Subject: Tool magazine, changer and spindle head as one unit

Hello,

We build horizontal machining centres for job shops that cut iron and steel in small batches. We want the tool magazine, the automatic tool changer and the spindle head with its feed as one unit that we bolt into the machine. We need about 50 a year, for a mid-priced machine.

It must hold at least 20 tools in BT40 holders with 45° pull studs. Tools weigh up to 7 kg, reach 250 mm from the gauge line and measure 70 mm across, or 125 mm if their neighbours are left empty. Any tool must be ready for the change within 6 s, and the change itself may take 3 s with heavy tools. No tool may drop if air or power fails.

The spindle needs 5,000 rpm and 30 N m continuously up to 1,500 rpm. The head moves only along the spindle's axis, because our table does the rest: 450 mm of travel, 20 m/min rapid and 3,500 N of continuous thrust.

Our base offers eight M12 screws from below and no other support. They stand in two rows 402 mm apart, at 0, 315, 730 and 1,145 mm along the spindle's direction. The spindle's axis must lie 645 mm above that face, and may lie up to 60 mm to one side of the pattern's middle. Without tools, the unit must stay within 1,900 mm along the spindle, 1,600 mm across and 1,300 mm high. Stored tools may project 300 mm further on one side. The limit on mass is 1,250 kg.

It works two shifts inside our interlocked enclosure, among chips and coolant mist. We supply 400 V, 24 V and air at 6 bar. Wearing parts must be replaceable with the unit in the machine.

You are a machine-tool shop, so please plan for skilled fitters and hand gauges. At this volume we won't pay for hardened moulds or press tools.

Regards,
Purchasing and Engineering

---

**Getting 20 tools beside a head that only feeds**

The head moves only along its own axis, so it can't go and fetch a tool. Even if the magazine came to the spindle, the old tool would have to go back to its pot before the disc could index to the next one. Half a turn of a disc takes me 3.6 s, which already breaks the 3 s limit. I therefore use a double-ended arm that swaps two tools at once while the magazine has the next one waiting.

The simplest magazine is a disc whose tools lie parallel to the spindle. Twenty pots at only 100 mm pitch need a circle of 320 mm radius. With the arm's reach of 420 mm, that disc ends 1,108 mm from the arm shaft, and the head, bed and drag chain take 811 mm on the other side. That makes 1.9 m against 1.6 m. So I turn the disc through 90°: its axis lies across the spindle, the tools point sideways, and only the pot at the change station tilts to face forward.

Twenty-four pots on a 473 mm radius stand 123.5 mm apart. The widest piece on a pot is 108 mm, so 13 mm remains between neighbours at the tightest place. Thirty pots at that pitch need a radius of 591 mm, and a 125 mm tool would then pass below the mounting face. I stay at 24, in steps of 15°.

The arm needs care at the bed. A 125 mm tool sweeps a radius of 482.5 mm. If the bed were centred under the spindle, its near top edge would lie 478 mm from the arm shaft and be hit. I move the bed 50 mm away, within the 60 mm allowed, and the edge lies at 499 mm.

**Turning a lopsided disc**

The worst disc has twelve 7 kg tools on one side: 7.66 × 0.473 m × 69 N = 250 N m. A gearbox on the disc's axle would have to carry all of that. I put a 216-tooth, module 3 gear on the disc instead and drive it through an idler by a 30-tooth pinion. The ratio of 7.2 lets a small planetary gearbox of 55 N m give about 380 N m after tooth losses. I estimate another 80 N m of drag, still to be tested. The 750 W servo at 3,000 rpm, through 50:1 and 7.2:1, turns the disc at 50°/s.

Each pot hinges 50 mm inside its axis and carries a bronze roller behind. To tip, a pot must move its roller inward, and a fixed ring just inside the rollers' circle blocks that way. The ring's 120 mm gap is at the station. There a forked lever, moved by a 63 mm air cylinder, takes the roller and tilts the pot through 90°. An acetal bridge on the fork fills the gap while the pot is stored. The rollers slide on twelve UHMW-PE segments, which run dry and take the wear. Each unscrews once the pots over it are off.

**Swapping without dropping**

To leave the spindle, a holder must travel its 65.4 mm taper, the 35 mm stud and 8 mm of drive key. A stroke of 120 mm leaves 11.6 mm. I considered one cam box for both stroke and turn, but it needs a special hardened cam for 50 units a year. A bought 80 mm air cylinder and a servo with a 50:1 gearbox do the two motions separately. Two tools add 2 × 7 × 0.42² = 2.5 kg m², the arm about 1. Half a turn in 0.9 s needs 15.7 rad/s², or 55 N m, against 111 N m rated.

Each claw has a rib in the holder's V groove, which takes the axial pull, and a sprung plunger that snaps over the flange. The spring alone isn't enough. With the arm level, a tool's weight of 69 N and 46 N from acceleration push it towards the claw's open side, while I estimate that the plunger yields at about 85 N. Sprung locks therefore block both plungers. A rod frees them only when the arm is fully in, where pot or spindle also holds the tool.

The arm is C45 flat bar, 96 × 32 mm. The claws are 42CrMo4, nitrided because holders slide in them at every change. In the pots, two ball plungers hold the stud.

**Spindle and feed**

A motor in line with the spindle would occupy the place of the release cylinder, so the 5.5 kW motor sits below and drives 1:1 by an 8 mm pitch belt. It gives 35 N m at 1,500 rpm and runs to 6,000 rpm. Two 7014 bearings carry the front and two 7012 the rear. Seventy-six disc springs clamp the tool with 9 kN. Full release takes 12.1 kN, and a tandem 140 mm air cylinder gives 18 kN at 6 bar.

The feed has a 25 × 10 ball screw and a 7.2 N m servo: 7.2 × 2π / 0.010 × 0.9 = 4,070 N. At 2,400 rpm the head moves at 24 m/min.

**Hanging the changer on the bed**

The base offers nothing but the bed's eight screws. I carry the changer on a closed welded S355 beam from the bed's side wall, with a buttress inside the bed. The changer slides on its pad by two jack screws, so a fitter can set the arm's reach with a gauge. I estimate that the claw moves 0.24 mm between an empty and a full magazine. The cradle has 0.2 mm of play a side, so the reach is set with half the tools in.

**Making fifty**

Bed, saddle, head, belt housing and box are grey iron from foam patterns, which need no lasting tooling. Their main inside corners are rounded and every seat is a face that the mill can reach. The wheel is cast aluminium, to keep the turning mass low. Pots number 1,200 a year. A hardened mould is ruled out, so they are turned from cast polyamide, with 0.4 mm of play on each side of the hinge lug for swelling. Their steel seats and aluminium tails are investment cast, since a soft wax die is enough. Sheet brackets are laser-cut and bent.

I buy motors, gearboxes, cylinders, rails, ball screw, bearings, belt, disc springs, gripper, sensors, valves, drag chain and connectors.

**Putting it together**

The saddle and rails go into the bed first, then the screw and its motor. The spindle is closed as a cartridge, run in on the bench and slid into the head. The disc, its drive, the tilt unit and the arm drive are built on the box. The bed must be anchored before the changer goes on its beam, because the changer overhangs. Arm, service plate and lines follow.

**Check against the brief**

- Tools: met, 24 pots where 20 are asked. Tools of 70 mm clear each other by 53 mm, and 125 mm tools with an empty pot between them by 120 mm. With 250 mm tools the magazine side projects 242 mm further, against 300 mm.
- Ready within 6 s: about 4.6 s for the farthest pot (3.6 s turning, 0.3 s ramps, 0.7 s tilt), or 5.3 s if the last pot must tilt back first; to be tested.
- Change within 3 s: I estimate 2.6 s with heavy tools; to be tested.
- No dropped tools: springs hold them in pot, claw and spindle, and the index and arm motors have brakes. To be tested by cutting the air in mid-change.
- Spindle: met, 6,000 rpm and about 34 N m after the belt, against 5,000 rpm and 30 N m.
- Feed: 24 m/min and just over 4,000 N meet the required 20 m/min and 3,500 N. The travel is 500 mm without covers, and what they leave of it must still be checked against the 450 mm.
- Mounting: met, eight M12 in two rows 402 mm apart, at 0, 315, 730 and 1,145 mm, axis at 645 mm, 50 mm to one side of the 60 mm allowed.
- Size: met, 1,694 × 1,431 × 1,166 mm within 1,900 × 1,600 × 1,300 mm.
- Mass: about 1,000 kg by estimate, with 1,250 kg allowed; to be weighed.
- Wearing parts: track segments, gripper and belt can be changed in the machine. Their life over two shifts is to be tested. The ball screw, 1,025 mm long, comes out to the rear, and the saddle with its rails to the front. Whether the machine leaves room for that must still be asked of the buyer.
- Chips and mist: not met yet, and still to be tested. The spindle has a drained labyrinth and the rail blocks have wipers, but the feed's rails and ball screw have no covers. Iron chips would wear them fast, so before release telescopic covers must close the bed ahead of and behind the saddle, and the feed's home sensor must move out of their way. Their height under the chain arm and their closed length have to be worked out, and the length may use up some of the 50 mm of travel that I have to spare.
- Supplies: met, 400 V, 24 V and air at 6 bar.
- Tooling: met, with foam patterns and soft wax dies only.
- Cost: not costed.

Some weak spots stay open. The index drive has little in reserve: 8 kg tools would use about 365 of its 380 N m. If the measured drag exceeds 130 N m, even 7 kg tools need a larger gearbox. The changer must come off before the bed is freed or lifted. If someone forgets, the unit can tip onto him, so an engraved plate on each side wall of the bed, above the row of anchor screws, tells him to take the changer off first, and the manual gives the same order of work. The plates can only warn him, so before release I must add a removable prop under the changer that holds the unit while the bed is loose, and ask the buyer where it can stand. The model still doesn't have the feed's covers, and its home sensor is still in the covers' way. Some tapped holes leave little metal under the drill's point, about 2 mm in the bed's wall and 1.3 mm in the beam's top plate, so their depth must be held.

design.py (build123d, millimetres) builds the pieces and their assembly, and ends with product, the parts list, where each made piece names the folder of its shop programs. Its other words: bodies: what moves as one, the first standing still; joins: how the copies of a body hold; joints: a tree, each at 0 in the pose drawn; after: joints that move first; stops: copies that meet at the end of a range; loops: pins that close a linkage; couples: gears, screws, belts and cables; followers: pushed along until they touch; springs: their two ends; cables: drawn only; order: each copy with the way it comes from, and how far; show: about six seconds of the product at work; stands: false if it is held, hung or bolted down; mounted: what a wall, door or bench holds; pushed: stays until it is moved on; part_of: the larger machine; carries: the load of its use; yearly: how many are made in a year; spec: the ratings, loads, sizes and flows of such a product; drives: what moves each axis; tools: tool points with their payload; unit: two parts of one bought reducer or screw; harnesses: wires and cables with their ends, holds and runs, cut to length. Part 1 of 7:

FILE: design.py
"""Disc tool magazine with 24 BT40 pots, changer arm and spindle head of a horizontal machining centre."""

import math
from typing import NamedTuple

from build123d import *


# ---------------------------------------------------------------- main sizes
# x runs along the spindle from the disc's axis, y across from the arm shaft, z up from the bed's soles.
AXIS = 645  # height of disc axis, arm shaft and spindle
REACH = 420  # arm shaft to each holder
PIN_PRESS = 0.02  # holes that grip a pin are reamed this much under size
SPIGOT_PRESS, SHRINK, HUB_PRESS, BUSH_PRESS = 0.04, 0.03, 0.09, 0.08  # interference of turned pieces; ring, motor pulley and hub are shrunk on
DOWEL_D, DOWEL_L, DOWEL_OUT = 10, 40, 15  # ISO 8734, m6
DOWEL_TIGHT, DOWEL_FREE = DOWEL_D - 0.01, DOWEL_D + 0.02  # the two dowel reamers
DOWEL_SLOT = (DOWEL_D + 2, DOWEL_D + 0.04, 4.5)  # length, width and corner radius; it takes up the scatter in the distance of two dowels
EDGE_BREAK = 0.5  # chamfer on the edges that a hand meets
SPRING_PIN_D, SEAT_PIN_L, TAIL_PIN_L, TAIL_PIN_OUT = 5, 12, 20, 8  # ISO 8752
ROOT_R, RELIEF_R, RELIEF_W = 0.5, 1, 3  # inside corners and relief grooves of hardened pieces
PLATE_BEND = 12  # inside the bends of 8 mm plate
GREASE_WAY, BLOCK_PORT = 5, -35  # drilled ways from the nipples to the top port of each rail block

# bearings (bore, outside, width) and lock nuts (thread, outside, width)
B6004, B6008, B6212, B7012, B7014 = (20, 42, 12), (40, 68, 15), (60, 110, 22), (60, 95, 18), (70, 110, 20)
NUT20, NUT40, NUT60, NUT70 = (20, 32, 10), (40, 58, 14), (60, 80, 16), (70, 92, 18)

# BT40 (MAS 403) holder, pull stud and spindle nose
GAUGE_D, TAPER_L, TAPER = 44.45, 65.4, 7 / 24
SMALL_D = GAUGE_D - TAPER * TAPER_L
FLANGE_D, FLANGE_BACK, FLANGE_FRONT = 63, 2, 27
GROOVE_AT, GROOVE_D, GROOVE_W, GROOVE_SLOPE = 16.6, 53, 10, math.tan(math.radians(30))
DRIVE_SLOT, SLOT_L, SLOT_FLOOR, DRIVE_KEY = 16.1, 21, 22.6, 15.9
NECK_D, HOLDER_L = 44, 75
STUD_NECK_D, STUD_KNOB_D, STUD_KNOB_AT, STUD_L = 10, 15, 28, 35

# pots, measured from the mouth
POTS, POT_CIRCLE, MOUTH_Y = 24, 473, -620
POT_D, POT_L, MOUTH_D, MOUTH_DEEP = 96, 152, 63.5, 30
POT_GAUGE, DETENT_AT, DETENT_R = 8, 97.5, 8.6  # both balls bear on the stud's flank and draw the holder into the cone with 150 N
MOUTH_LEAD, LUG_PLAY = 1.5, 0.4  # the play at each side lets the wet polyamide swell
NOTCH_AT, NOTCH_OUT, NOTCH_IN, RIB_W, LUG_W, EAR_ROOM = 112, 20, 12, 26, 40, 48
EAR_GAP, BUSH_D, BUSH_BORE, BUSH_PLAY = LUG_W + 2 * LUG_PLAY, 13, 10.03, 0.1  # the bush in the lug, not the polyamide, locates the pot between the ears
CRANK = 50  # the hinge lies this far inside the pot's axis, the roller this far behind the hinge
ROLLER_AT = -REACH - MOUTH_Y
HINGE_AT = ROLLER_AT - CRANK
ROLLER_D, ROLLER_W, ROLLER_PIN_D, HINGE_PIN_D = 30, 14, 8, 10
TAIL_W, TAIL_T, TAIL_GAP, TAIL_TIP, SLEEVE_D, SLEEVE_BORE = 108, 8, 56, 13, 13, ROLLER_PIN_D + 0.1
SEAT_W, SEAT_T, SEAT_CIRCLE = 60, 7, 393
SEAT_PIN_AT = (371.5, 16)  # the pins' holes come through the web in pairs, just inside the wheel's rim
SEAT_HEEL, EAR_TIP, ROLLER_STOP = 365, (-28, -15), CRANK - ROLLER_D / 2
KEY_PIN_D, KEY_PIN_L, KEY_PIN_AT, NOTCH_R = 6, 50, 27.5, 8

# disc
DISC_R, RIM_W, SPOKE_W, SPOKES, SPOKE_START = 409, 32, 50, 6, 30
WHEEL_Y, WHEEL_T, WEB_T = -480, 30, 6
WEB_Y = WHEEL_Y + WHEEL_T + WEB_T  # back of the web
AXLE_D, AXLE_PILOT, AXLE_SPAN, DISC_HUB_D = 70, 4, 145, 160
AXLE_COLLAR_D, AXLE_DRAW = 76, 0.5  # the axle ends short of the wheel, whose screws draw web and hub against the collar
AXLE_FLANGE_D, AXLE_HOUSING_D, SPIDER_PILOT = 200, 130, 124

# index drive and guide ring
MODULE, GEAR_TEETH, IDLER_TEETH, PINION_TEETH = 3, 216, 33, 30
GEAR_Y, GEAR_W, INDEX_RATIO, BACKLASH, IDLER_LIP, PINION_DRAW = -361, 24, 50, 0.15, 2, 0.5
DRIVE_RISE = 3 * 360 / GEAR_TEETH  # idler and pinion lie on a line that rises by three teeth of the index gear
STUD_THREAD = (-42, -13)
IDLER_X = -MODULE * (GEAR_TEETH + IDLER_TEETH) / 2
PINION_X = IDLER_X - MODULE * (IDLER_TEETH + PINION_TEETH) / 2
SPIDER_Y, SPIDER_T, POST_CIRCLE = -345, 12, 350
POST_PILOT_D, POST_PILOT_H, ROLLER_GAP = 16, 3, 0.5
RING_R, RING_W, RING_T, RING_GAP = 450, 25, 10, 120
TRACK_R, TRACK_GROOVE, TRACK_LIP = POT_CIRCLE - ROLLER_D / 2 - ROLLER_GAP, 16.5, 0.3  # floor, radius and depth of the rollers' groove; they pass over its lip when the disc goes on
TRACK_Z, TRACK_INNER, TRACK_BOLTS = (-3, 15), 433, (441, 8)  # its flange lies on the ring's front; radius and half angle of its screws
TRACKS, TRACK_START, TRACK_JOINT = 12, 8, 1.5  # the joints leave the plastic room to grow
TRACK_ANGLE = (360 - 2 * TRACK_START) / TRACKS
COUNT_CIRCLE, HOME_CIRCLE, SENSOR_ANGLE = 288, 256, 240
FELT_TEETH, FELT_AT, FELT_STUD, FELT_BORE = 19, 8, 10, 12  # a felt pinion greases the teeth; it meets the idler so many teeth on from the pinion

# box and back plate
BOX_X, BOX_Y, BOX_Z, BOX_WALL = (-288, 512), (-316, -143), (-142, 278), 16  # z from the axis
BOX_PAD = 26  # wall at the machined pads inside
WINDOW_X, WINDOW_Z = (414, 472), (-80, 27)
HATCH_AT, HATCH, HATCH_RIM, HATCH_T = (235, -230), (240, 100), 15, 2  # hand hole in the floor
BOX_EYES, PLATE_EYE, EYE_DEEP = [(-264, 256), (264, 256)], (95, 245), 26  # M12 for three swivel rings round the changer's centre of mass, outside the index gear
PLATE_T, PLATE_INSET = 25, 10
PLATE_Y = BOX_Y[1] + PLATE_T

# tilt lever and its cylinder
LEVER_L, LEVER_T, LEVER_R, BAR_X, FORK_W, FORK_SLOT, FORK_FLARE = 144, 22, 14, (20, 40), 48, ROLLER_D + 2 * ROLLER_GAP, 1.5
FORK_LEAN, FORK_ROOT, FORK_TIP = math.degrees(math.atan2(CRANK, LEVER_L)), LEVER_L + CRANK - math.hypot(CRANK, CRANK), math.hypot(CRANK, LEVER_L) + 3
BRIDGE_L, BRIDGE_T, BRIDGE_SEAT, BRIDGE_BACK, BRIDGE_CORNER = RING_GAP - 2, 12, 439, 10, 3
BRIDGE_LEAD = (5, 9)  # fall and length of the chamfers at its ends
PIVOT_X, PIVOT_Y = POT_CIRCLE - CRANK, LEVER_L - REACH
TILT_STROKE, TILT_TRAVEL = 50, 47  # the pot meets its stop before the piston meets the cap, so the air clamps it there
PIVOT_D, TILT_PIN_D, TILT_CENTRES, LEVER_EYE_T = 12, 16, 312, 15.6
TILT_BORE, TILT_SQ, TILT_BARREL, TILT_CAP, TILT_EYE_W = 63, 75, (68, 167), 36, 40  # ISO cylinder 63, from its rear pin
SWING = math.degrees(2 * math.atan2(CRANK, LEVER_L) + (FORK_SLOT - ROLLER_D) / 2 / math.hypot(CRANK, LEVER_L))  # it takes up the play in the fork
ANCHOR_W, ROD_FORK_W, CLIP_GROOVE, CLIP_T, PIN_PLAY = 70, 32, 12, 1.3, 0.2
TILT_X, TILT_Y = PIVOT_X - TILT_TRAVEL / 2, PIVOT_Y + TILT_TRAVEL / 2 / math.tan(math.radians(SWING / 2))

# arm
ARM_X, ARM_T, ARM_W, ARM_HALF = 684, 32, 96, 318
CLAW_FROM = 9.5  # gauge line to the arm's back, which passes 1.5 before the pot's mouth and the spindle's keys
GAUGE_X = ARM_X - CLAW_FROM  # gauge line of both holders, whose V grooves lie on the claws' ribs
CHANGE_X = PIVOT_X + HINGE_AT - POT_GAUGE  # gauge line of the tilted pot, and of the spindle at a change
ARM_STROKE, ARM_IN, ARM_RATIO = 120, CHANGE_X - GAUGE_X, 50
CRADLE_D, CLAW_BLOCK, TONGUE_L, TONGUE_T, TONGUE_Y, TONGUE_R = FLANGE_D + 0.4, 32, 60, 12, (-2, 38), 6
HOOK_T, HOOK_LIP, CRADLE_LEAD = 22, 4, 20  # the lead-in is the cradle's section again, about a centre so far before it
RIB_AT, RIB_D, RIB_PLAY = GROOVE_AT - CLAW_FROM, GROOVE_D + 1, 0.05  # play at each flank
CLAW_KEY_W, CLAW_KEY_T, CLAW_KEY_AT, CLAW_KEY_PLAY = 15.7, 8, 38, 0.1
TOOTH_T, TOOTH_ROOT, TOOTH_TIP, TOOTH_TAPER = 5, 32, 13, (SLOT_FLOOR + 1, 28)  # the tooth enters on the arm's arc, so it narrows to its tip
PLUNGER_D, PLUNGER_OFF, PLUNGER_FROM, SPRING_FROM, GUIDE_SCREW_AT = 16, 18, 176, 146, 183
GRIP_FLANK, GRIP_RAMP, GRIP_CREST_R, GRIP_LAND = 33, 35, 3, 2.5  # the nose: a flank that bears on the front land of the holder's flange, and a ramp that lets it in
CLAW_BORE, ARM_BORE, STEM_BORE = PLUNGER_D + 0.1, PLUNGER_D + 0.5, 6  # the claw guides the plunger, and the arm only steadies its tail
STOP_GROOVE, STOP_GROOVE_AT = (6.2, 14, 4.5), GUIDE_SCREW_AT - PLUNGER_FROM + 3  # width, length and floor; its screw leaves the plunger 1 out and 7 in
SPRING_D, SPRING_WIRE, SPRING_COILS, SPRING_FREE = 15, 1.6, 9, 48
STEM_D, SPRING_PILOT = 5, (10, 21)  # the plunger's stem reaches through its spring to the lock
ARM_SLOTS, ARM_SLOT_W = [(123, PLUNGER_OFF, 112), (84, -PLUNGER_OFF, 30)], 22
SHAFT_D, SHAFT_SEAT, SHAFT_X = 50, 40, 179
SHAFT_CLAMP, SHAFT_TAIL, SHAFT_SLIT, CLAMP_SCREWS = (30, 66, 28), 36, 30, [(22, 8), (22, 22)]  # a collar shuts the slit tail on the gearbox's shaft
COLLAR_D, COLLAR_T, HUB_L, CAP_D, CAP_T = 80, 16, 46, 130, 10
GUIDE_X, GUIDE_T, WIPER_D, WIPER_T = 358, 30, 56, 5
PUSHER_X, PUSHER_T = 228, 22
ADAPTER_T, DRIVE_TURN, ADAPTER_WINDOW = 64, 30, 12
FOOT_L, FOOT_T, ARM_BLOCKS, ARM_RAIL_X = 190, 18, (85, 185), (-80, 260)
FOOT_EDGE = 46
CYL_X, CYL_Z, CYL_L, CYL_SQ, CYL_CAPS, CYL_PAD = 34, 193, 288, 94, (60, 50), 8
CYL_Y = PLATE_Y + CYL_PAD + CYL_SQ / 2
CYL_FEET = (CYL_X - 30, CYL_X - CYL_L + 25)

# grip lock, measured from the arm's back
# The heads of two lock plungers block the grips. At the end of the arm's way in, a rod meets the shaft guide and lifts a yoke, which brings their necks before the stems.
LOCK_AT, OIL_HOLE = 132, 5
LOCK_D, LOCK_DEEP, LOCK_NECK_D, LOCK_NECK, LOCK_END = 20, 25, 6, (7, 14.5), 18.5
LOCK_STROKE, LOCK_ROOM, LOCK_PLAY = 5, 6, 0.3
LOCK_LEAD_D, LOCK_LEAD = 19.1, 3.2  # a self-locking cone of 8 degrees, which gets behind a stem that a heavy tool has begun to push back
LOCK_SPRING_D, LOCK_WIRE, LOCK_COILS, LOCK_FREE, LOCK_FLOOR = 16, 1, 2, 19.5, 30
YOKE_W, YOKE_T, YOKE_KNEE = 16, 6, 50
ROD_D, ROD_OFF, ROD_SPIGOT = 10, 32, 8
STEM_END, YOKE_AT, COLLAR_STEP = LOCK_AT + LOCK_D / 2 + LOCK_PLAY, -LOCK_ROOM - YOKE_T, ROD_OFF - YOKE_W / 2 - 1
ROD_L = ARM_X + ARM_IN + YOKE_AT + LOCK_STROKE - GUIDE_X - GUIDE_T

# bed; its middle lies 50 beyond the spindle, so that the arm swings clear of the near wall
BED_X, BED_Y, BED_W, BED_H = (-187, 1173), 470, 490, 200
SOLE_Y, SOLE_H, DECK_Z, RAIL_Z, BED_WALL, LIP_W, LIP_T = (190, 212), 43, 107, 115, 23, 56, 12
STEP_X, STEP = 503, 10
TIE_X, SPARE_X, TIE_W, TIE_T, TIE_TOP = 66, 907, 186, 12, 395
TIE_HOLES = [(-39, 66), (0, 116), (39, 66)]
TIE_BOLTS = [(x, z) for z, row in ((179, (-138, -104, -4, 30)), (66, (-138, -104))) for x in row]
TIE_PINS = [(-121, 140), (13, 150)]
TIE_Y = BED_Y - BED_W / 2 + STEP
RAIL_SPAN, RAIL_FROM, RAIL_PITCH, RAIL_FIRST = 330, 24, 120, 74  # the rails are ordered with every second hole of the usual pitch, and one more at the rear end
BUTTRESS_X, BUTTRESS_Y = (-58, 8), (-169, -55)  # it leads the changer's moment from the wall into the deck and a rib under it
RAIL_W, RAIL_H, BLOCK_H, BLOCK_HOLES = 23, 22, 36, (45, 57)  # rail 25, flange block 25
HEAD_BLOCKS, FEED = (100, 377), (-20, 480)
SCREW_Z, SCREW_X, THREAD_END, END_BLOCK_X, LEAD = 146, 18, 763, 945, 10
MOTOR_BAY_X, MOTOR_BAY_W = -117, 210  # the feed motor is let into the bed's rear end
NUT_X, NUT_BRACKET_L, MOTOR_PLATE_T, SUPPORT_L = 172, 50, 15, 43
RAIL_PAD, SHOULDER_H, SUPPORT_PAD = (33, 23), 4, (SCREW_X - 45, SCREW_X + 2)  # the near rail and its blocks lie against shoulders
ANCHOR_X, SLING_X, LINE_GAP = (-30, 285, 700, 1115), (150, 850), (BED_X[0], -115)
STOP_Z, STOP_L, STOP_OUT, STOP_H, BUFFER_OUT, BUFFER_H, OVERTRAVEL = 166, 64, 40, 26, 28, 15, 2
WARNING_SIZE, WARNING_T, WARNING_AT = (160, 60), 2, (640, 120)  # x and z of its middle, where neither the drag chain nor a second tie hides it

# tie: a closed welded beam from the bed's wall to a post under the box
BEAM_X, BEAM_W, BEAM_END, BEAM_Z = 12, 60, -304, (60, 250)
TIE_FLANGE_W, TIE_FLANGE_T, TIE_END, TIE_HEEL = 76, 8, -322, -160
PAD_Y, PAD_SIZE, PAD_BOLTS, PAD_T, TIE_POST = -235, (160, 150), (116, 100), 22, (120, 8)
PAD_Z = AXIS + BOX_Z[0] - PAD_T
PAD_FLOAT, PAD_WASHER, PAD_EAR, PAD_JACK_X = 2, (13, 24, 2.5), (-125, 30), -110  # two jack screws at the pad's ear slide the changer, which sets the arm's reach to the spindle

# head, z from the spindle
HEAD_X, HEAD_W, HEAD_Z, HEAD_CHAMFER = (32, 443), 370, (-323, 190), 11
HEAD_WALL, HEAD_END, HEAD_FRONT, HEAD_RECESS, HEAD_FLOOR = 16, 30, 20, 12, 25
SADDLE_X, RISER_W, WING_W, WING_T, TUNNEL_H, SADDLE_FLOOR = (45, 410), 250, 410, 29, 35, 20
SADDLE_Z, SADDLE_DRAINS = RAIL_Z + BLOCK_H, (150, 170)
HEAD_BOLTS_X, HEAD_BOLTS_Y, NICHE_W, NICHE_DEEP, NICHE_ROOF = (90, 228, 365), 105, 44, 38, 25
HOUSING_X, RECESS = -60, (38, 30, 42)
BELT_PITCH, BELT_W, SPINDLE_TEETH, MOTOR_TEETH, BELT_CENTRES, BELT_LEAN = 8, 30, 36, 36, 216, 7

# spindle, measured back from the nose
NOSE_X, NOSE_D, LABYRINTH_D, NOSE_CAP_D, NOSE_FLANGE_D, NOSE_BOLTS = 498, 76, 108, 232, 254, 198
NOSE_FACE, NOSE_HOLE_D, FACE_GROOVE_D, FACE_GROOVE_W, FACE_GROOVE_FLOOR = 3, 17, 174, 8, 4.5
NOSE_CAP_BACK, NOSE_CAP_BOLTS = 21, 210
QUILL_D, FRONT_AT, REAR_AT, PULLEY_AT, PULLEY_W = 145, 26, 400, 480, 36
QUILL_SEATS, QUILL_BORE, RELEASE_SPIGOT, PETAL_RELIEF = (110, 90), 101, 60, (31, 76, 86)
PULLEY_FLANGE_D, PULLEY_FLANGE_T, PULLEY_KEY = 104, 2, (10, 8, 28)  # the hollow spindle takes a low key
VANE_D, VANE_TRACK, VANE_WINDOW, VANE_GAP = QUILL_D - 1, 66, 16, 1.5  # the vane passes through the head's bore
SHOULDER_D, SKIRT_D, LABYRINTH_AT, SEAL_GAP, DRAIN_AT, DRAIN_D = 82, 96, (1, 11, 17), 0.3, 8.5, 5.5
GRIPPER_D, DRAWBAR_D, STACK_BORE, NUT_BORE = 25.2, 20, 41, 42
BACKSTOP_AT, STACK_AT, STACK_L, DRAWBAR_END = 145, 309, 193, 531
DISC_SPRING, DISC_PAIRS, END_WASHER, STACK_GUIDE_D = (20.4, 40, 2.25), 38, 3, 20.2  # DIN 2093 A 40
DRAWBAR_THREAD, DRAWBAR_SLOT, BLAST_D, SPANNER_HOLES = 31, 6, 5, (31, 5, 6)
RELEASE_GAP, RELEASE, KNOCK_OUT, KEY_SLOT, BLAST_JET = 3.5, 8.5, 0.5, 8, 1.5
CLAMPED = 2  # a holder keeps the drawbar so far off its stop
HOOK_AT, GRIPPER_NOSE = TAPER_L + STUD_KNOB_AT + CLAMPED, TAPER_L + STUD_L + RELEASE - KNOCK_OUT
PETALS, PETAL_SLIT, PETAL_PLAY, PETAL_LAND, PETAL_SWING = 4, 2.5, 0.2, (89, 94), 6
PETAL_WAIST, PETAL_HEEL, PETAL_PIVOT = 20.6, (11.6, 120, 125), 4.5  # the heel's bore, start and end; the radius about which it rocks
GRIPPER_NECK, GRIPPER_COLLAR, GRIPPER_THREAD = 10.4, (24, 126, 130), (14, 1.5, 12)
CONE_D, CONE_AT, CONE_SENSOR_AT, SENSOR_GAP = (56, 46), (560, 562, 582), 568, 1  # the gap at the sensor grows by a quarter of the drawbar's travel
RELEASE_ROD_D, RELEASE_ROD_END = 36, -90
RELEASE_SQ, RELEASE_PLATE, RELEASE_PLATE_T, SHIM_T, BELT_HATCH = 112, (320, 190), 25, 1.5, (210, 166)
FRONT_NUT_AT, REAR_NUT_AT = FRONT_AT + 2 * B7014[2], PULLEY_AT + PULLEY_W + PULLEY_FLANGE_T
SPINDLE_END, SHANK_D, TAPER_END = REAR_NUT_AT + NUT60[2], NUT70[0] - 3, (GAUGE_D - GRIPPER_D) / TAPER
SPINDLE_RELIEFS = {"nose": (NOSE_D - 1, LABYRINTH_AT[1] - RELIEF_W, LABYRINTH_AT[1]),  # floor diameter, start and end
                   "front shoulder": (B7014[0] - 1, FRONT_AT, FRONT_AT + RELIEF_W), "front thread": (NUT70[0] - 3, FRONT_NUT_AT - RELIEF_W, FRONT_NUT_AT + 1),
                   "rear shoulder": (B7012[0] - 1, REAR_AT, REAR_AT + RELIEF_W), "rear thread": (NUT60[0] - 3, REAR_NUT_AT - 1, REAR_NUT_AT + RELIEF_W)}
DRAWBAR_RELIEF = (DRAWBAR_D - 1.5, BACKSTOP_AT, BACKSTOP_AT + RELIEF_W)
DRAWBAR_NUT_L, NUT_GUIDE = (DRAWBAR_END - STACK_AT - STACK_L) / 2, STACK_AT + STACK_L - 12
SLIDE_SIZE, SLIDE_TRAVEL, JACK_OUT, JACK_L = (236, 190), 12, 10, 50
SLIDE_EAR, MOTOR_HUB_D = (-151, -10), 58

# service plate on the tie, with the air and signal gear
PANEL_Y, PANEL_Z, PANEL_T, PANEL_GAP = (-320, 180), (45, 378), 6, 12
PANEL_X = BEAM_X - BEAM_W / 2 - PANEL_GAP - PANEL_T
AIR_Z, AIR_OUT, UNIT_Y, MODULE_W = 220, 20, -234, 42
MANIFOLD_Y, MANIFOLD_SIZE, PORT_PITCH, EXHAUST_OFF, OUTLET_OFF, VALVE_H = -51, (132, 76, 36), 24, 19.5, 11.25, 35
HUB_PORTS, HUB_H = 8, 24
SOCKET_PITCH, SOCKET_OUT, BRACKET_T = 40, (64, 26), 3  # the sockets stand so far off the service plate and the tie
M17, M23 = (17, 20, 40), (23, 25, 50)  # a panel coupling's thread, that of its lock nut, and its length to the cable
SENSOR_L, DISC_SENSOR_L, RELEASE_SENSOR_L, STUB_L = 75, 50, 50, 10  # a stub is the socket M12 or M8 on a sensor or coil
G18, G14, G38 = (9.73, 0.907), (13.16, 1.337), (16.66, 1.337)  # ISO 228 pipe threads
FITTING_H, ELBOW_H, ELBOW_L, PLUG_H, PLUG_L = 21, 15.5, 26, 14, 40
SWITCH_FOOT = [(-2, 0), (-3, -3), (3, -3), (2, 0)]  # dovetail of a reed switch, and of its slot in a cylinder
SWITCH_SCREW = Pos(-6, 0, 7)  # its M3 set screw bears on the floor of the slot
SWITCH_LEAD = Pos(14, 0, 5) * Rot(0, 90, 0)

# hoses and leads, their clamps and the head's drag chain
HOSE_D, POWER_D, LEAD_D, ENCODER_D, EARTH_D, SCREENED_D, SIGNAL_D = 8, 10, 8.5, 7, 6.5, 4.8, 4.3
LUG_L, LUG_D, LUG_T, EARTH_WASHER, EARTH_SEAT = 18, 5.5, 1.7, (6.1, 14, 1.3), (16, 0.5)  # the seat is spot-faced, and masked from the paint
HEAD_LANES = [(-17, ENCODER_D), (-29, POWER_D), (-7.5, EARTH_D), (-1, SIGNAL_D), (4.5, SIGNAL_D), (10, SCREENED_D), (20, HOSE_D), (30, HOSE_D)]
PAIR_LANES, PAIR_L = [(-11, ENCODER_D), (11, LEAD_D)], 40
CLAMP_T, CLAMP_W, CLAMP_L, CLAMP_BOLTS = 11.5, 16, 86, 76
CLIP_W, BAND_T, CLIP_LINER, CLIP_LEGS, CLIP_WASHER = 12, 0.8, 1.5, 1.8, (5.3, 10, 1)
CLIP_SIZES = {5: (11.5, 3.6, 272), 16: (17, 7, 294), 18: (18, 7.4, 297)}  # bore: from its axis to the screw; the rubber's straight part, and its arc
LEAD_HOLE, LOOM_HOLE = (20, 16), (32, 25)  # hole and bore of a grommet; the plugs M12 pass through both
CHAIN_Y, CHAIN_X, CHAIN_R, CHAIN_PITCH, CHAIN_LINKS = 766, 60, 100, 46, (2, 6)  # the middle of its bend; links in the lower and the upper run
CHAIN_INSIDE, CHAIN_OUTSIDE, SEPARATORS, SEPARATOR_T = (25, 70), (35, 86), (-22, -12, 14), 2  # they part power, encoder, earth with sensors, and hoses
CHAIN_TAB, CHAIN_TAB_T, CHAIN_BOLT_AT, CHAIN_CLAMP_AT = 32, 3, 26, 42  # from the last link
TRAY_X, TRAY_Z, TRAY_T, TRAY_BOLTS, CHAIN_ARM_T = (-85, 320), 10, 4, (-40, 25, 90), 8  # the chain's bend never comes to the tray's screws
CHAIN_TOP = TRAY_Z + 2 * CHAIN_R + CHAIN_OUTSIDE[0]
RISER_X, RISER_Z, RISER_LEAN, RISER_L = -307, 348, 30, (32, 135)  # the knee of the chain arm's riser; from there to the end of its clamp's seat, and of its tongue
LANE_X, LANE_R, DUCT_Y, DUCT_W, DUCT_H = -170, 88, (88, 690), 98, 17  # the duct under the bed's rear end
SHELF_OUT, SHELF_W, SHELF_LEG, SHELF_H, SHELF_BOLTS = 40, 24, (51, 75), 100, (55, 85)  # the bracket under the duct, beside the bed
LOOM_X, LEAD_TRAY_X, LEAD_TRAY_Y, LEAD_TRAY_W, LEAD_TRAY_H = -165, (-190, 25), -138, 58, 30  # the changer's two looms come down at the sides of the index leads' tray
LOOP_W, LOOP_BOLTS, LOOP_DROP, LOOP_OUT = 64, 45, 32, 42  # the bracket under the arm's carriage
HOSE_BRACKET_W, HOSE_BRACKET_H, HOSE_BRACKET_BOLTS = 18, 56, (20, 46)


class Flanged(NamedTuple):
    """Catalogue sizes of a servo motor or gearbox."""
    square: float
    bolts: float
    hole: float
    spigot: float
    spigot_h: float
    flange: float
    shaft: float
    shaft_l: float
    key: float
    length: float


FEED_MOTOR = Flanged(130, 145, 9, 110, 6, 12, 22, 55, 8, 168)  # servo 130
BRAKE_MOTOR = Flanged(80, 90, 6.6, 70, 3, 8, 19, 35, 6, 150)  # servo 80
SPINDLE_MOTOR = Flanged(180, 200, 13.5, 114.3, 3.2, 18, 42, 113, 12, 238)  # servo 180, with the long shaft of 5.5 kW
ARM_GEARBOX = Flanged(90, 100, 6.6, 80, 10, 8, 22, 48, 6, 127)  # planetary square 90
INDEX_GEARBOX = Flanged(60, 70, 5.5, 50, 7, 6, 16, 37, 5, 98)  # planetary square 60
GEARBOX_KEY_L = {ARM_GEARBOX: 32, INDEX_GEARBOX: 25}

# thread: pitch, clearance hole, head, socket
METRIC = {4: (0.7, 4.5, 7, 3), 5: (0.8, 5.5, 8.5, 4), 6: (1, 6.6, 10, 5), 8: (1.25, 9, 13, 6), 10: (1.5, 11, 16, 8), 12: (1.75, 13.5, 18, 10)}


# ---------------------------------------------------------------- places
def on_x(x, y, z, way=1):
    """A place whose own z points along x, and whose own y points up."""
    return Plane((x, y, z), x_dir=(0, way, 0), z_dir=(way, 0, 0)).location


def on_y(x, y, z, way=1):
    """A place whose own z points along y, and whose own y points up."""
    return Plane((x, y, z), x_dir=(-way, 0, 0), z_dir=(0, way, 0)).location


def polar(r, angle):
    return r * math.cos(math.radians(angle)), r * math.sin(math.radians(angle))


def circle_of(place, d, count, start=0):
    return [place * Pos(*polar(d / 2, start + 360 * k / count)) for k in range(count)]


def corners_of(place, across, up):
    return [place * Pos(i * across / 2, j * up / 2) for i in (-1, 1) for j in (-1, 1)]


def in_spindle(depth):
    return on_x(NOSE_X - depth, REACH, AXIS, -1)


def on_disc(y):
    return on_y(0, y, AXIS, -1)


def on_train(y, x):
    return on_disc(y) * Rot(0, 0, -DRIVE_RISE) * Pos(x, 0)


def on_shaft(x):
    return on_x(x, 0, AXIS)


def on_panel(y, z, out=0):
    return on_x(PANEL_X - out, y, z, -1)


def aimed(place, target):
    """The place, swivelled about its own z until its own x points to the target."""
    x, y, _ = (place.inverse() * Pos(*target)).position
    return place * Rot(0, 0, math.degrees(math.atan2(y, x)))


def sockets(size):
    """The threads and mouths of a servo motor's encoder and power sockets."""
    power = (M23[0], 79) if size == SPINDLE_MOTOR else (M17[0], 69)
    return [(d, Pos(0, size.square / 2 + 12, z - size.length) * Rot(-90, 0, 0)) for d, z in ((M17[0], 37), power)]


FLIP, ACROSS, SIDES = Rot(180, 0, 0), Rot(90, 0, 0), (-1, 1)
BED = Pos(0, BED_Y, 0)
RAILS = [Pos(RAIL_FROM, BED_Y + s * RAIL_SPAN / 2, RAIL_Z) for s in SIDES]
RAIL_HOLES = [RAIL_FIRST - RAIL_PITCH // 2, *range(RAIL_FIRST, BED_X[1] - RAIL_FROM, RAIL_PITCH)]
BLOCKS = [Pos(x, BED_Y + s * RAIL_SPAN / 2, RAIL_Z) for s in SIDES for x in HEAD_BLOCKS]
BALL_SCREW, BALL_NUT, END_BLOCK = (on_x(x, BED_Y, SCREW_Z) for x in (SCREW_X, NUT_X, END_BLOCK_X))
FEED_DRIVE = on_x(MOTOR_BAY_X - MOTOR_PLATE_T, BED_Y, SCREW_Z)
SADDLE = Pos(0, BED_Y, SADDLE_Z)
DOG = Pos(139, BED_Y - 180, SADDLE_Z + WING_T)
FEED_SENSOR = on_y(88, BED_Y - 188.5, BED_H + 12)
FEED_CASE = FEED_DRIVE * Rot(0, 0, 180)
STOP_REACH = OVERTRAVEL + BUFFER_H + STOP_L / 2
STOPS = [on_y(SADDLE_X[0] + FEED[0] - STOP_REACH, BED_Y + BED_W / 2 - BED_WALL, STOP_Z, -1), on_y(SADDLE_X[1] + FEED[1] + STOP_REACH, BED_Y - BED_W / 2 + BED_WALL, STOP_Z)]
BUFFER = Pos(STOP_L / 2, 0, BUFFER_OUT) * Rot(0, 90, 0)
WARNINGS = [on_y(WARNING_AT[0], BED_Y + s * BED_W / 2, WARNING_AT[1], s) for s in SIDES]
NUT_NIPPLE = BALL_NUT * Rot(0, 0, 22.5) * Pos(31, 0, -6) * Rot(0, 90, 0)
HEAD_DOWELS = [Pos(x, BED_Y, AXIS + HEAD_Z[0]) for x in (SADDLE_X[0] + HEAD_WALL, SADDLE_X[1] - HEAD_WALL)]
HEAD, HOUSING = on_x(HEAD_X[0], REACH, AXIS), on_x(HOUSING_X, REACH, AXIS)
BELT_COVER = on_y((HOUSING_X + HEAD_X[0]) / 2 + 4, REACH + HEAD_W / 2, AXIS - BELT_CENTRES / 2)
MOTOR_AT = polar(BELT_CENTRES, BELT_LEAN - 90)
SPINDLE_DRIVE = HOUSING * Pos(*MOTOR_AT, -MOTOR_PLATE_T)
SPINDLE_CASE = SPINDLE_DRIVE * Rot(0, 0, -90)
RELEASE_BACK = HOUSING * Pos(0, 0, -RELEASE_PLATE_T)
SPINDLE = in_spindle(0)
VANE = in_spindle(PULLEY_AT + PULLEY_W)
ORIENT_SENSOR = in_spindle(REAR_NUT_AT + VANE_GAP) * Pos(0, -VANE_TRACK) * FLIP
DRAWBAR_SENSOR = in_spindle(CONE_SENSOR_AT) * Pos(0, CONE_D[0] / 2 + SENSOR_GAP) * ACROSS
PETAL_PLACES = [SPINDLE * Rot(0, 0, 360 * k / PETALS) for k in range(PETALS)]
MOTOR_PULLEY = in_spindle(PULLEY_AT) * Pos(-MOTOR_AT[0], MOTOR_AT[1])
DRIVE_KEYS = [SPINDLE * Rot(0, 0, a) * Pos(0, 30.5) for a in (0, 180)]
TIE_LEG, TIE_PLATE = on_y(TIE_X, TIE_Y, 0, -1), Pos(TIE_X, 0, TIE_TOP - TIE_T)
GUSSETS = [on_x(x, 0, 0) for x in (BEAM_X - BEAM_W / 2, BEAM_X + BEAM_W / 2 - TIE_T)]
TIE_PAD = Pos(BEAM_X, PAD_Y, PAD_Z)
TIE_DOWELS = [TIE_PAD * Pos(0, s * 45, PAD_T) for s in SIDES]
JACKS = [HOUSING * Pos(*MOTOR_AT) * Pos(SLIDE_EAR[0], SLIDE_EAR[1] + 2 * JACK_OUT) * Rot(0, 180, 0),
         *(TIE_PAD * Pos(PAD_JACK_X, 0, PAD_T) * FLIP * Rot(0, 0, a) * Pos(0, PAD_EAR[1] / 2 + 2 * JACK_OUT) for a in (0, 180))]
JACK_TIPS = [jack * Pos(0, -2 * JACK_OUT, JACK_OUT) * Rot(-90, 0, 0) for jack in JACKS]
LEG_DOWELS = [TIE_LEG * Pos(*pin) for pin in TIE_PINS]
PLATE_BUSH, *BEAM_BUSHES = [on_x(x, 10, 155, s) for x, s in ((PANEL_X, -1), (BEAM_X - BEAM_W / 2, -1), (BEAM_X + BEAM_W / 2, 1))]

BOX, BACK_PLATE = on_disc(BOX_Y[0]), on_disc(PLATE_Y)
BOX_COVER = Pos(*HATCH_AT, AXIS + BOX_Z[0]) * FLIP
SPIDER, GEAR, WEB, WHEEL = on_disc(SPIDER_Y), on_disc(GEAR_Y), on_disc(WEB_Y), on_disc(WHEEL_Y + WHEEL_T)
DISC_HUB, RING = on_disc(GEAR_Y - GEAR_W), on_disc(RING_T / 2 - REACH)
POSTS, POST_L = circle_of(on_disc(SPIDER_Y - SPIDER_T), 2 * POST_CIRCLE, SPOKES, SPOKE_START), REACH + SPIDER_Y - SPIDER_T - RING_T / 2
DISC_DOWELS = [face * Pos(0, s * 46) * turn for face, s, turn in ((DISC_HUB, -1, FLIP), (WEB, 1, Pos()))]
IDLER, PINION, INDEX_DRIVE = on_train(GEAR_Y, IDLER_X), on_train(GEAR_Y, PINION_X), on_train(SPIDER_Y, PINION_X)
INDEX_MOTOR = INDEX_DRIVE * Pos(0, 0, -INDEX_GEARBOX.length) * Rot(0, 0, 180)
DISC_SENSORS = [on_disc(GEAR_Y + 1.5) * Pos(*polar(r, SENSOR_ANGLE)) for r in (COUNT_CIRCLE, HOME_CIRCLE)]
FELT_PINION = IDLER * Rot(0, 0, 180 + 360 * FELT_AT / IDLER_TEETH) * Pos(MODULE * (IDLER_TEETH + FELT_TEETH) / 2, 0)
FELT_NIPPLE = FELT_PINION * Pos(0, 0, GEAR_Y - SPIDER_Y) * FLIP
TRACK_PLACES = [RING * Rot(0, 0, TRACK_START + (k + 0.5) * TRACK_ANGLE) * Pos(RING_R, 0) for k in range(TRACKS)]
STATIONS = [Pos(0, 0, AXIS) * Rot(0, -360 * k / POTS, 0) * Pos(POT_CIRCLE, MOUTH_Y) * Rot(-90, 0, 0) for k in range(POTS)]
SEATS = [pot * Pos(-CRANK, 0, HINGE_AT) for pot in STATIONS]
TAILS = [pot * Pos(0, 0, POT_L) for pot in STATIONS]
SEAT_PINS = [pot * Pos(SEAT_PIN_AT[0] - POT_CIRCLE, s * SEAT_PIN_AT[1], WEB_Y + SEAT_T - MOUTH_Y) for pot in STATIONS for s in SIDES]
TAIL_PINS = [Pos(0, s * 36) for s in SIDES]
ROLLERS = [pot * Pos(0, 0, ROLLER_AT) * ACROSS for pot in STATIONS]
DETENTS = [pot * Pos(s * DETENT_R, 0, DETENT_AT) * Rot(0, -90 * s, 0) for pot in STATIONS for s in SIDES]
KEY_PINS = [Pos(s * (DRIVE_KEY - KEY_PIN_D) / 2, KEY_PIN_AT, 1) for s in SIDES]
LEVER, BRIDGE = Pos(PIVOT_X, PIVOT_Y, AXIS), on_disc(BRIDGE_T / 2 - REACH) * Pos(BRIDGE_SEAT, 0)
TILT_ANCHOR, TILT_EYE = Pos(TILT_X - TILT_CENTRES, TILT_Y, AXIS), Pos(TILT_X, TILT_Y, AXIS)
PIN_CLIPS = [pin * Pos(0, 0, -width / 2 - PIN_PLAY - CLIP_T) for pin, width in ((TILT_ANCHOR, ANCHOR_W), (TILT_EYE, ROD_FORK_W))]
TILT_CYLINDER = on_x(TILT_X - TILT_CENTRES, TILT_Y, AXIS)

ARM_RAIL = Pos(ARM_RAIL_X[0], PLATE_Y, AXIS) * Rot(-90, 0, 0)
ARM_RAIL_HOLES = range(20, ARM_RAIL_X[1] - ARM_RAIL_X[0], 60)
CARRIAGES = [Pos(x, PLATE_Y, AXIS) * Rot(-90, 0, 0) for x in ARM_BLOCKS]
FOOT = Pos(PUSHER_X, PLATE_Y + BLOCK_H, AXIS) * Rot(-90, 0, 0)
PUSHER, GUIDE, ARM = on_shaft(PUSHER_X), on_shaft(GUIDE_X), on_shaft(ARM_X)
ARM_DRIVE, CLAMP = (on_shaft(x) * Rot(0, 0, DRIVE_TURN) for x in (PUSHER_X - ADAPTER_T, SHAFT_X))
ARM_MOTOR = ARM_DRIVE * Pos(0, 0, -ARM_GEARBOX.length) * Rot(0, 0, 180)
CYLINDER = on_x(CYL_X, CYL_Y, AXIS + CYL_Z)
CYL_PADS = [on_y(x, PLATE_Y, AXIS + CYL_Z) for x in CYL_FEET]
ARM_ENDS = [ARM * Rot(0, 0, a) for a in (180, 0)]
CLAWS = [end * Pos(REACH, 0) for end in ARM_ENDS]
HOLDERS = [claw * Pos(0, 0, GAUGE_X - ARM_X) for claw in CLAWS]
GRIPS = [end * Pos(0, -PLUNGER_OFF, ARM_T / 2) * Rot(0, 90, 0) for end in ARM_ENDS]
LOCKS, YOKE = [end * Pos(LOCK_AT, -PLUNGER_OFF) for end in ARM_ENDS], ARM * Pos(0, 0, YOKE_AT)
LOCK_ROD, WIPER = YOKE * Pos(0, -ROD_OFF), GUIDE * Pos(0, 0, GUIDE_T - WIPER_T)
GUIDE_DOWELS = [on_y(GUIDE_X + GUIDE_T / 2, PLATE_Y, AXIS + z) for z in (-47.5, -2.5)]
PLATE_DOWELS = [on_y(x, BOX_Y[1], AXIS + z, -1) for x, z in ((BOX_X[0] + 20, 130), (BOX_X[1] - 20, 130))]
ROUND_DOWELS = HEAD_DOWELS[:1] + TIE_DOWELS + GUIDE_DOWELS + PLATE_DOWELS[:1] + DISC_DOWELS + LEG_DOWELS[:1] + HEAD_DOWELS[1:] + PLATE_DOWELS[1:]
DIAMOND_DOWEL = aimed(LEG_DOWELS[1], LEG_DOWELS[0].position)
SADDLE_NIPPLES = [b * Pos(BLOCK_PORT, 0, BLOCK_H + WING_T) for b in BLOCKS]
FOOT_NIPPLES = [b * Pos(BLOCK_PORT, FOOT_EDGE, BLOCK_H + FOOT_T / 2) * Rot(-90, 0, 0) for b in CARRIAGES]

PANEL, SERVICE_UNIT, MANIFOLD = on_panel(0, 0, -PANEL_T), on_panel(UNIT_Y, AIR_Z), on_panel(MANIFOLD_Y, AIR_Z)
*VALVES, PRESSURE_SWITCH = [MANIFOLD * Pos((1.5 - k) * PORT_PITCH, 0, MANIFOLD_SIZE[2]) for k in range(4)]  # tilt, stroke, release
OUTLETS = [Pos(0, s * OUTLET_OFF, VALVE_H) for s in SIDES]
GALLERY_ENDS = [MANIFOLD * Pos(s * MANIFOLD_SIZE[0] / 2, 0, AIR_OUT) * Rot(0, 90 * s, 0) for s in SIDES]
EXHAUSTS = [end * Pos(0, s * EXHAUST_OFF) for end in GALLERY_ENDS for s in SIDES]
UNIT_PORTS = [Pos(s * 1.5 * MODULE_W, 0, AIR_OUT) * Rot(0, 90 * s, 0) for s in SIDES]  # outlet, inlet
TILT_PORTS = [Pos(0, -TILT_SQ / 2, z + s * TILT_CAP / 2) * ACROSS for z, s in zip(TILT_BARREL, SIDES)]
STROKE_PORTS = [Pos(0, -CYL_SQ / 2, z) * ACROSS for z in (CYL_CAPS[1] / 2 - CYL_L, -CYL_CAPS[0] / 2)]
*RELEASE_PORTS, RELEASE_SENSOR = (Pos(RELEASE_SQ / 2, y, z) * Rot(0, 90, 0) for y, z in ((-24, -40), (-24, -80), (0, RELEASE_ROD_END + 2)))
RELEASE_SENSOR_IN = (RELEASE_SQ - RELEASE_ROD_D) / 2 - SENSOR_GAP
TILT_SWITCHES = [TILT_CYLINDER * Pos(2 - TILT_SQ / 2, y, z) * Rot(0, -90, 180) for y, z in ((10, 92), (-10, 92 + TILT_TRAVEL))]  # their leads point to the cylinder's pivot
STROKE_SWITCHES = [CYLINDER * Pos(0, -CYL_SQ / 2, z) * ACROSS * Rot(0, 0, turn) for z, turn in ((-209, 90), (-89, -90))]
SWITCH_SCREWS = [switch * SWITCH_SCREW for switch in TILT_SWITCHES + STROKE_SWITCHES]
HUBS = [on_panel(-264, 330), on_panel(-135, 70)]

HUB_SOCKETS = [Pos(-k * PORT_PITCH, 0, HUB_H) for k in range(HUB_PORTS)]
SIGNAL_PLUGS = dict(zip(("disc count", "disc home", "spare", "dump valve", "pot tilted", "pot stored", "arm in", "arm out",
                         "tilt valve", "stroke valve", "release valve", "air pressure", "feed home", "drawbar", "rod home", "oriented"),
                        [hub * socket for hub in HUBS for socket in HUB_SOCKETS]))
SPARE_PORT = SIGNAL_PLUGS.pop("spare")
VALVE_STUB, DUMP_STUB = Pos(0, -70, VALVE_H - 1), Pos(-MODULE_W, 45, 2 * AIR_OUT - 4)
BRACKETS = [on_panel(118, 230), Pos(7, 30, TIE_TOP) * Rot(0, 0, 90)]
BULKHEADS = [bracket * Pos(s * (k - 1.5) * SOCKET_PITCH, 0, out) * ACROSS for bracket, out, s in zip(BRACKETS, SOCKET_OUT, SIDES) for k in range(4)]  # encoder and power of spindle, feed, index and arm
SMALL_BULKHEADS = BULKHEADS[:1] + BULKHEADS[2:]
MOTOR_PLUGS = [case * socket * Rot(0, 0, turn) for case, size, turn in ((FEED_CASE, FEED_MOTOR, -12), (INDEX_MOTOR, BRAKE_MOTOR, 180), (ARM_MOTOR, BRAKE_MOTOR, -45))
               for _, socket in sockets(size)]
CHAIN, TRAY, CHAIN_ARM = Pos(CHAIN_X, CHAIN_Y, TRAY_Z), Pos(0, BED_Y + BED_W / 2, TRAY_Z - TRAY_T), Pos(0, REACH + HEAD_W / 2, CHAIN_TOP)
CHAIN_ENDS = [Pos(CHAIN_X - links * CHAIN_PITCH, CHAIN_Y, z) * Rot(0, 0, 90) * turn for links, z, turn in zip(CHAIN_LINKS, (TRAY_Z, CHAIN_TOP), (Pos(), FLIP))]  # fixed, moving
RISER = Pos(RISER_X, CHAIN_Y, RISER_Z) * Rot(0, RISER_LEAN - 90, 0) * Rot(0, 0, 90)
DUCT, SHELF, LEAD_TRAY = Pos(LANE_X, 0, TRAY_Z), Pos(LANE_X, TIE_Y, TRAY_Z - TRAY_T), Pos(0, LEAD_TRAY_Y, TIE_TOP)
HOSE_BRACKET, LOOP_BRACKET = Pos(HOUSING_X, 592, 607), Pos(107.5, PLATE_Y + BLOCK_H + FOOT_T / 2, AXIS - FOOT_EDGE - LOOP_DROP)
LINE_CLAMPS = [RISER * Pos(0, -18), Pos(-CHAIN_CLAMP_AT, 0) * CHAIN_ENDS[1], Pos(-CHAIN_CLAMP_AT, 0, BRACKET_T) * CHAIN_ENDS[0],  # from the head onward; the lanes lie along their own x
               *(DUCT * Pos(0, y, BRACKET_T) * Rot(0, 0, 180) for y in (TIE_Y - SHELF_OUT, DUCT_Y[0] + 12))]
PAIR_CLAMPS = [on_x(BED_X[0], 248, 80, -1) * Rot(0, 0, 90),  # feed
               on_x(BOX_X[0], -165, 525, -1), LEAD_TRAY * Pos(LEAD_TRAY_X[0] + 12, 0, TRAY_T) * Rot(0, 0, -90), LEAD_TRAY * Pos(40, 0) * Rot(0, 0, -90),  # index
               LOOP_BRACKET * Pos(0, LOOP_OUT) * Rot(0, 0, 90) * FLIP, BRACKETS[1] * Pos(SOCKET_PITCH, -115)]  # arm
CLIPS = {"Lead clip": (5, [on_x(HOUSING_X, 540, 783, -1) * Rot(0, 0, 90), on_x(HOUSING_X, 599, 715, -1),  # bore and places: drawbar sensor
                           on_x(BEAM_X + BEAM_W / 2, 85, 185) * Rot(0, 0, 110)]),  # feed home sensor
         "Loom clip": (16, [*(on_y(x, BOX_Y[0] + BOX_PAD, AXIS - 82) * Rot(0, 0, turn) for x, turn in ((40, 90), (-40, 115))),  # tilt, under the axle housing
                            *(on_y(LOOM_X, LEAD_TRAY_Y + s * LEAD_TRAY_W / 2, TIE_TOP + 19, s) for s in SIDES),  # tilt and stroke, on the lead tray
                            *(on_y(LOOM_X, PLATE_Y, z) for z in (535, 690))]),  # stroke
         "Head clip": (18, [HOSE_BRACKET * Pos(-60, 50, BRACKET_T) * Rot(0, 0, 15), RISER * Pos(-6, 15 - RISER_L[1]) * Rot(0, 0, 155)])}
BOX_ENTRY = Pos(LOOM_X, -195, AXIS + BOX_Z[0]) * FLIP
EARTH_SEATS = [on_y(-165, TIE_Y, 145, -1), on_x(HOUSING_X, 588, 470, -1) * Rot(0, 0, 90), Pos(-205, -225, AXIS + BOX_Z[0]) * FLIP]  # bed, head, box
*EARTH_POINTS, MAIN_EARTH = [on_panel(130, 145) * Rot(0, 0, 180), on_panel(75, 100) * Rot(0, 0, -90), on_panel(-215, 362) * Rot(0, 0, 90),
                             *(seat * Pos(0, 0, -EARTH_SEAT[1]) for seat in EARTH_SEATS), on_panel(0, 330)]
EARTH_LUGS = [place * Pos(0, 0, EARTH_WASHER[2]) for place in EARTH_POINTS]
AIR_FITTINGS = [SERVICE_UNIT * UNIT_PORTS[0], GALLERY_ENDS[1], *(valve * outlet for valve in VALVES for outlet in OUTLETS), *(HOUSING * port for port in RELEASE_PORTS)]
TILT_THROTTLES, STROKE_THROTTLES = ([aimed(cylinder * port, CLIPS["Loom clip"][1][k].position) for port in ports]
                                    for cylinder, ports, k in ((TILT_CYLINDER, TILT_PORTS, 0), (CYLINDER, STROKE_PORTS, -1)))


# ---------------------------------------------------------------- screws
# All but the earth screws go in with medium-strength thread lock.
class Screws(NamedTuple):
    """Like screws: thread, length, the length that they clamp, the depth of their counterbores, and where they enter."""
    d: int
    length: int
    grip: float
    sink: float
    places: list

    def seats(self):
        return [place * Pos(0, 0, -self.sink) for place in self.places]

    def counterbore(self):
        return math.ceil(METRIC[self.d][2] * 1.09)


BOX_BOLTS = [(x, z) for x in (BOX_X[0] + 24, -40, 264, BOX_X[1] - 24) for z in (BOX_Z[0] + 22, BOX_Z[1] - 22)]
SCREWS = {
    "Rail screw": Screws(6, 25, 13, 9, [rail * Pos(x, 0, RAIL_H) for rail in RAILS for x in RAIL_HOLES]),
    "Block screw": Screws(8, 30, WING_T - 9, 9, [p for b in BLOCKS for p in corners_of(b * Pos(0, 0, BLOCK_H + WING_T), *BLOCK_HOLES)]),
    "Nut bracket screw": Screws(8, 30, SADDLE_FLOOR - 2, 2, corners_of(SADDLE * Pos(NUT_X + NUT_BRACKET_L / 2, 0, TUNNEL_H + SADDLE_FLOOR), 28, 80)),
    "Ball nut screw": Screws(6, 25, 12, 0, [BALL_NUT * FLIP * Pos(*polar(25.5, a), 12) for a in (0, 45, 135, 180, 225, 315)]),
    "Support screw": Screws(8, 65, 50, 0, corners_of(Pos(SCREW_X - 21.5, BED_Y, SCREW_Z + 16), 19, 70)),
    "End block screw": Screws(6, 20, 9, 7, [Pos(END_BLOCK_X + 10, BED_Y + s * 46, DECK_Z + 16) for s in SIDES]),
    "Feed plate screw": Screws(8, 30, MOTOR_PLATE_T, 0, corners_of(FEED_DRIVE * Pos(0, -72) * FLIP, 160, 34)),
    "Feed motor screw": Screws(8, 25, FEED_MOTOR.flange, 0, circle_of(FEED_DRIVE * FLIP * Pos(0, 0, FEED_MOTOR.flange), FEED_MOTOR.bolts, 4, 45)),
    "Dog screw": Screws(5, 45, 34, 6, [DOG * Pos(s * 25, 0, 40) for s in SIDES]),
    "Stop screw": Screws(8, 25, 10, STOP_OUT - 10, [stop * Pos(x, 0, STOP_OUT) for stop in STOPS for x in (-22, 4)]),
    "Warning plate screw": Screws(5, 10, WARNING_T, 0, [plate * Pos(s * 70, 0, WARNING_T) for plate in WARNINGS for s in SIDES]),
    "Head screw": Screws(12, 45, NICHE_ROOF, 0, [Pos(x, BED_Y + s * HEAD_BOLTS_Y, AXIS + HEAD_Z[0] - NICHE_ROOF) * FLIP for s in SIDES for x in HEAD_BOLTS_X]),
    "Quill screw": Screws(10, 50, NOSE_X - HEAD_X[1] - NOSE_CAP_BACK, 0, circle_of(in_spindle(NOSE_CAP_BACK) * FLIP, NOSE_BOLTS, 4, 45)),
    "Nose cap screw": Screws(6, 45, NOSE_X - HEAD_X[1] - NOSE_CAP_BACK, 0, circle_of(in_spindle(NOSE_X - HEAD_X[1]), NOSE_CAP_BOLTS, 8, 22.5)),
    "Drive key screw": Screws(6, 16, 9, 7, [key * FLIP * Pos(0, 0, 8) for key in DRIVE_KEYS]),
    "Housing screw": Screws(10, 70, 54, 0, [HOUSING * Pos(s * 168, z, RECESS[0]) * FLIP for s in SIDES for z in (HEAD_Z[0] + 26, HEAD_Z[1] - 26)]),
    "Belt cover screw": Screws(5, 12, 2, 0, corners_of(BELT_COVER * Pos(0, 0, 2), 44, 224)),
    "Release screw": Screws(10, 35, RELEASE_PLATE_T + SHIM_T - 11, 11, corners_of(HOUSING, 84, 84)),
    "Release plate screw": Screws(10, 45, RELEASE_PLATE_T, 0, corners_of(RELEASE_BACK * FLIP, 292, 140)),
    "Motor slide screw": Screws(10, 35, MOTOR_PLATE_T + 2, 0, corners_of(SPINDLE_DRIVE * FLIP * Pos(0, 0, 2), 204, 110)),
    "Jack block screw": Screws(6, 30, 20, 0, [jack * Pos(s * 18, 0, 20) for jack in JACKS for s in SIDES]),
    "Spindle motor screw": Screws(12, 30, SPINDLE_MOTOR.flange, 0, circle_of(SPINDLE_DRIVE * FLIP * Pos(0, 0, SPINDLE_MOTOR.flange), SPINDLE_MOTOR.bolts, 4, 45)),
    "Tie leg screw": Screws(10, 25, TIE_T - 2, 2, [TIE_LEG * Pos(x, z, TIE_T) for x, z in TIE_HOLES[1:]]),
    "Tie bolt": Screws(12, 35, TIE_T, 0, [TIE_LEG * Pos(x, z, TIE_T) for x, z in TIE_BOLTS]),
    "Tie pad screw": Screws(12, 45, PAD_T + PAD_WASHER[2], 0, corners_of(TIE_PAD * FLIP * Pos(0, 0, PAD_WASHER[2]), *PAD_BOLTS)),
    "Back plate screw": Screws(10, 35, 14, 11, [BACK_PLATE * Pos(x, z) * FLIP for x, z in BOX_BOLTS]),
    "Box cover screw": Screws(5, 12, HATCH_T, 0, corners_of(BOX_COVER * Pos(0, 0, HATCH_T), *(size + HATCH_RIM for size in HATCH))),
    "Spider screw": Screws(10, 55, 34, 7, circle_of(SPIDER * Pos(0, 0, SPIDER_T), 170, SPOKES, SPOKE_START)),
    "Post screw": Screws(8, 25, SPIDER_T - POST_PILOT_H, 0, [post * FLIP * Pos(0, 0, SPIDER_T) for post in POSTS]),
    "Ring screw": Screws(8, 20, RING_T - POST_PILOT_H, 0, [post * Pos(0, 0, POST_L + RING_T) for post in POSTS]),
    "Track screw": Screws(5, 12, TRACK_Z[1] - RING_T, 0, [track * Pos(-RING_R, 0) * Pos(*polar(TRACK_BOLTS[0], s * TRACK_BOLTS[1]), TRACK_Z[1]) for track in TRACK_PLACES for s in SIDES]),
    "Index gearbox screw": Screws(5, 16, 6, 0, circle_of(INDEX_DRIVE * FLIP * Pos(0, 0, 6), INDEX_GEARBOX.bolts, 4, 45)),
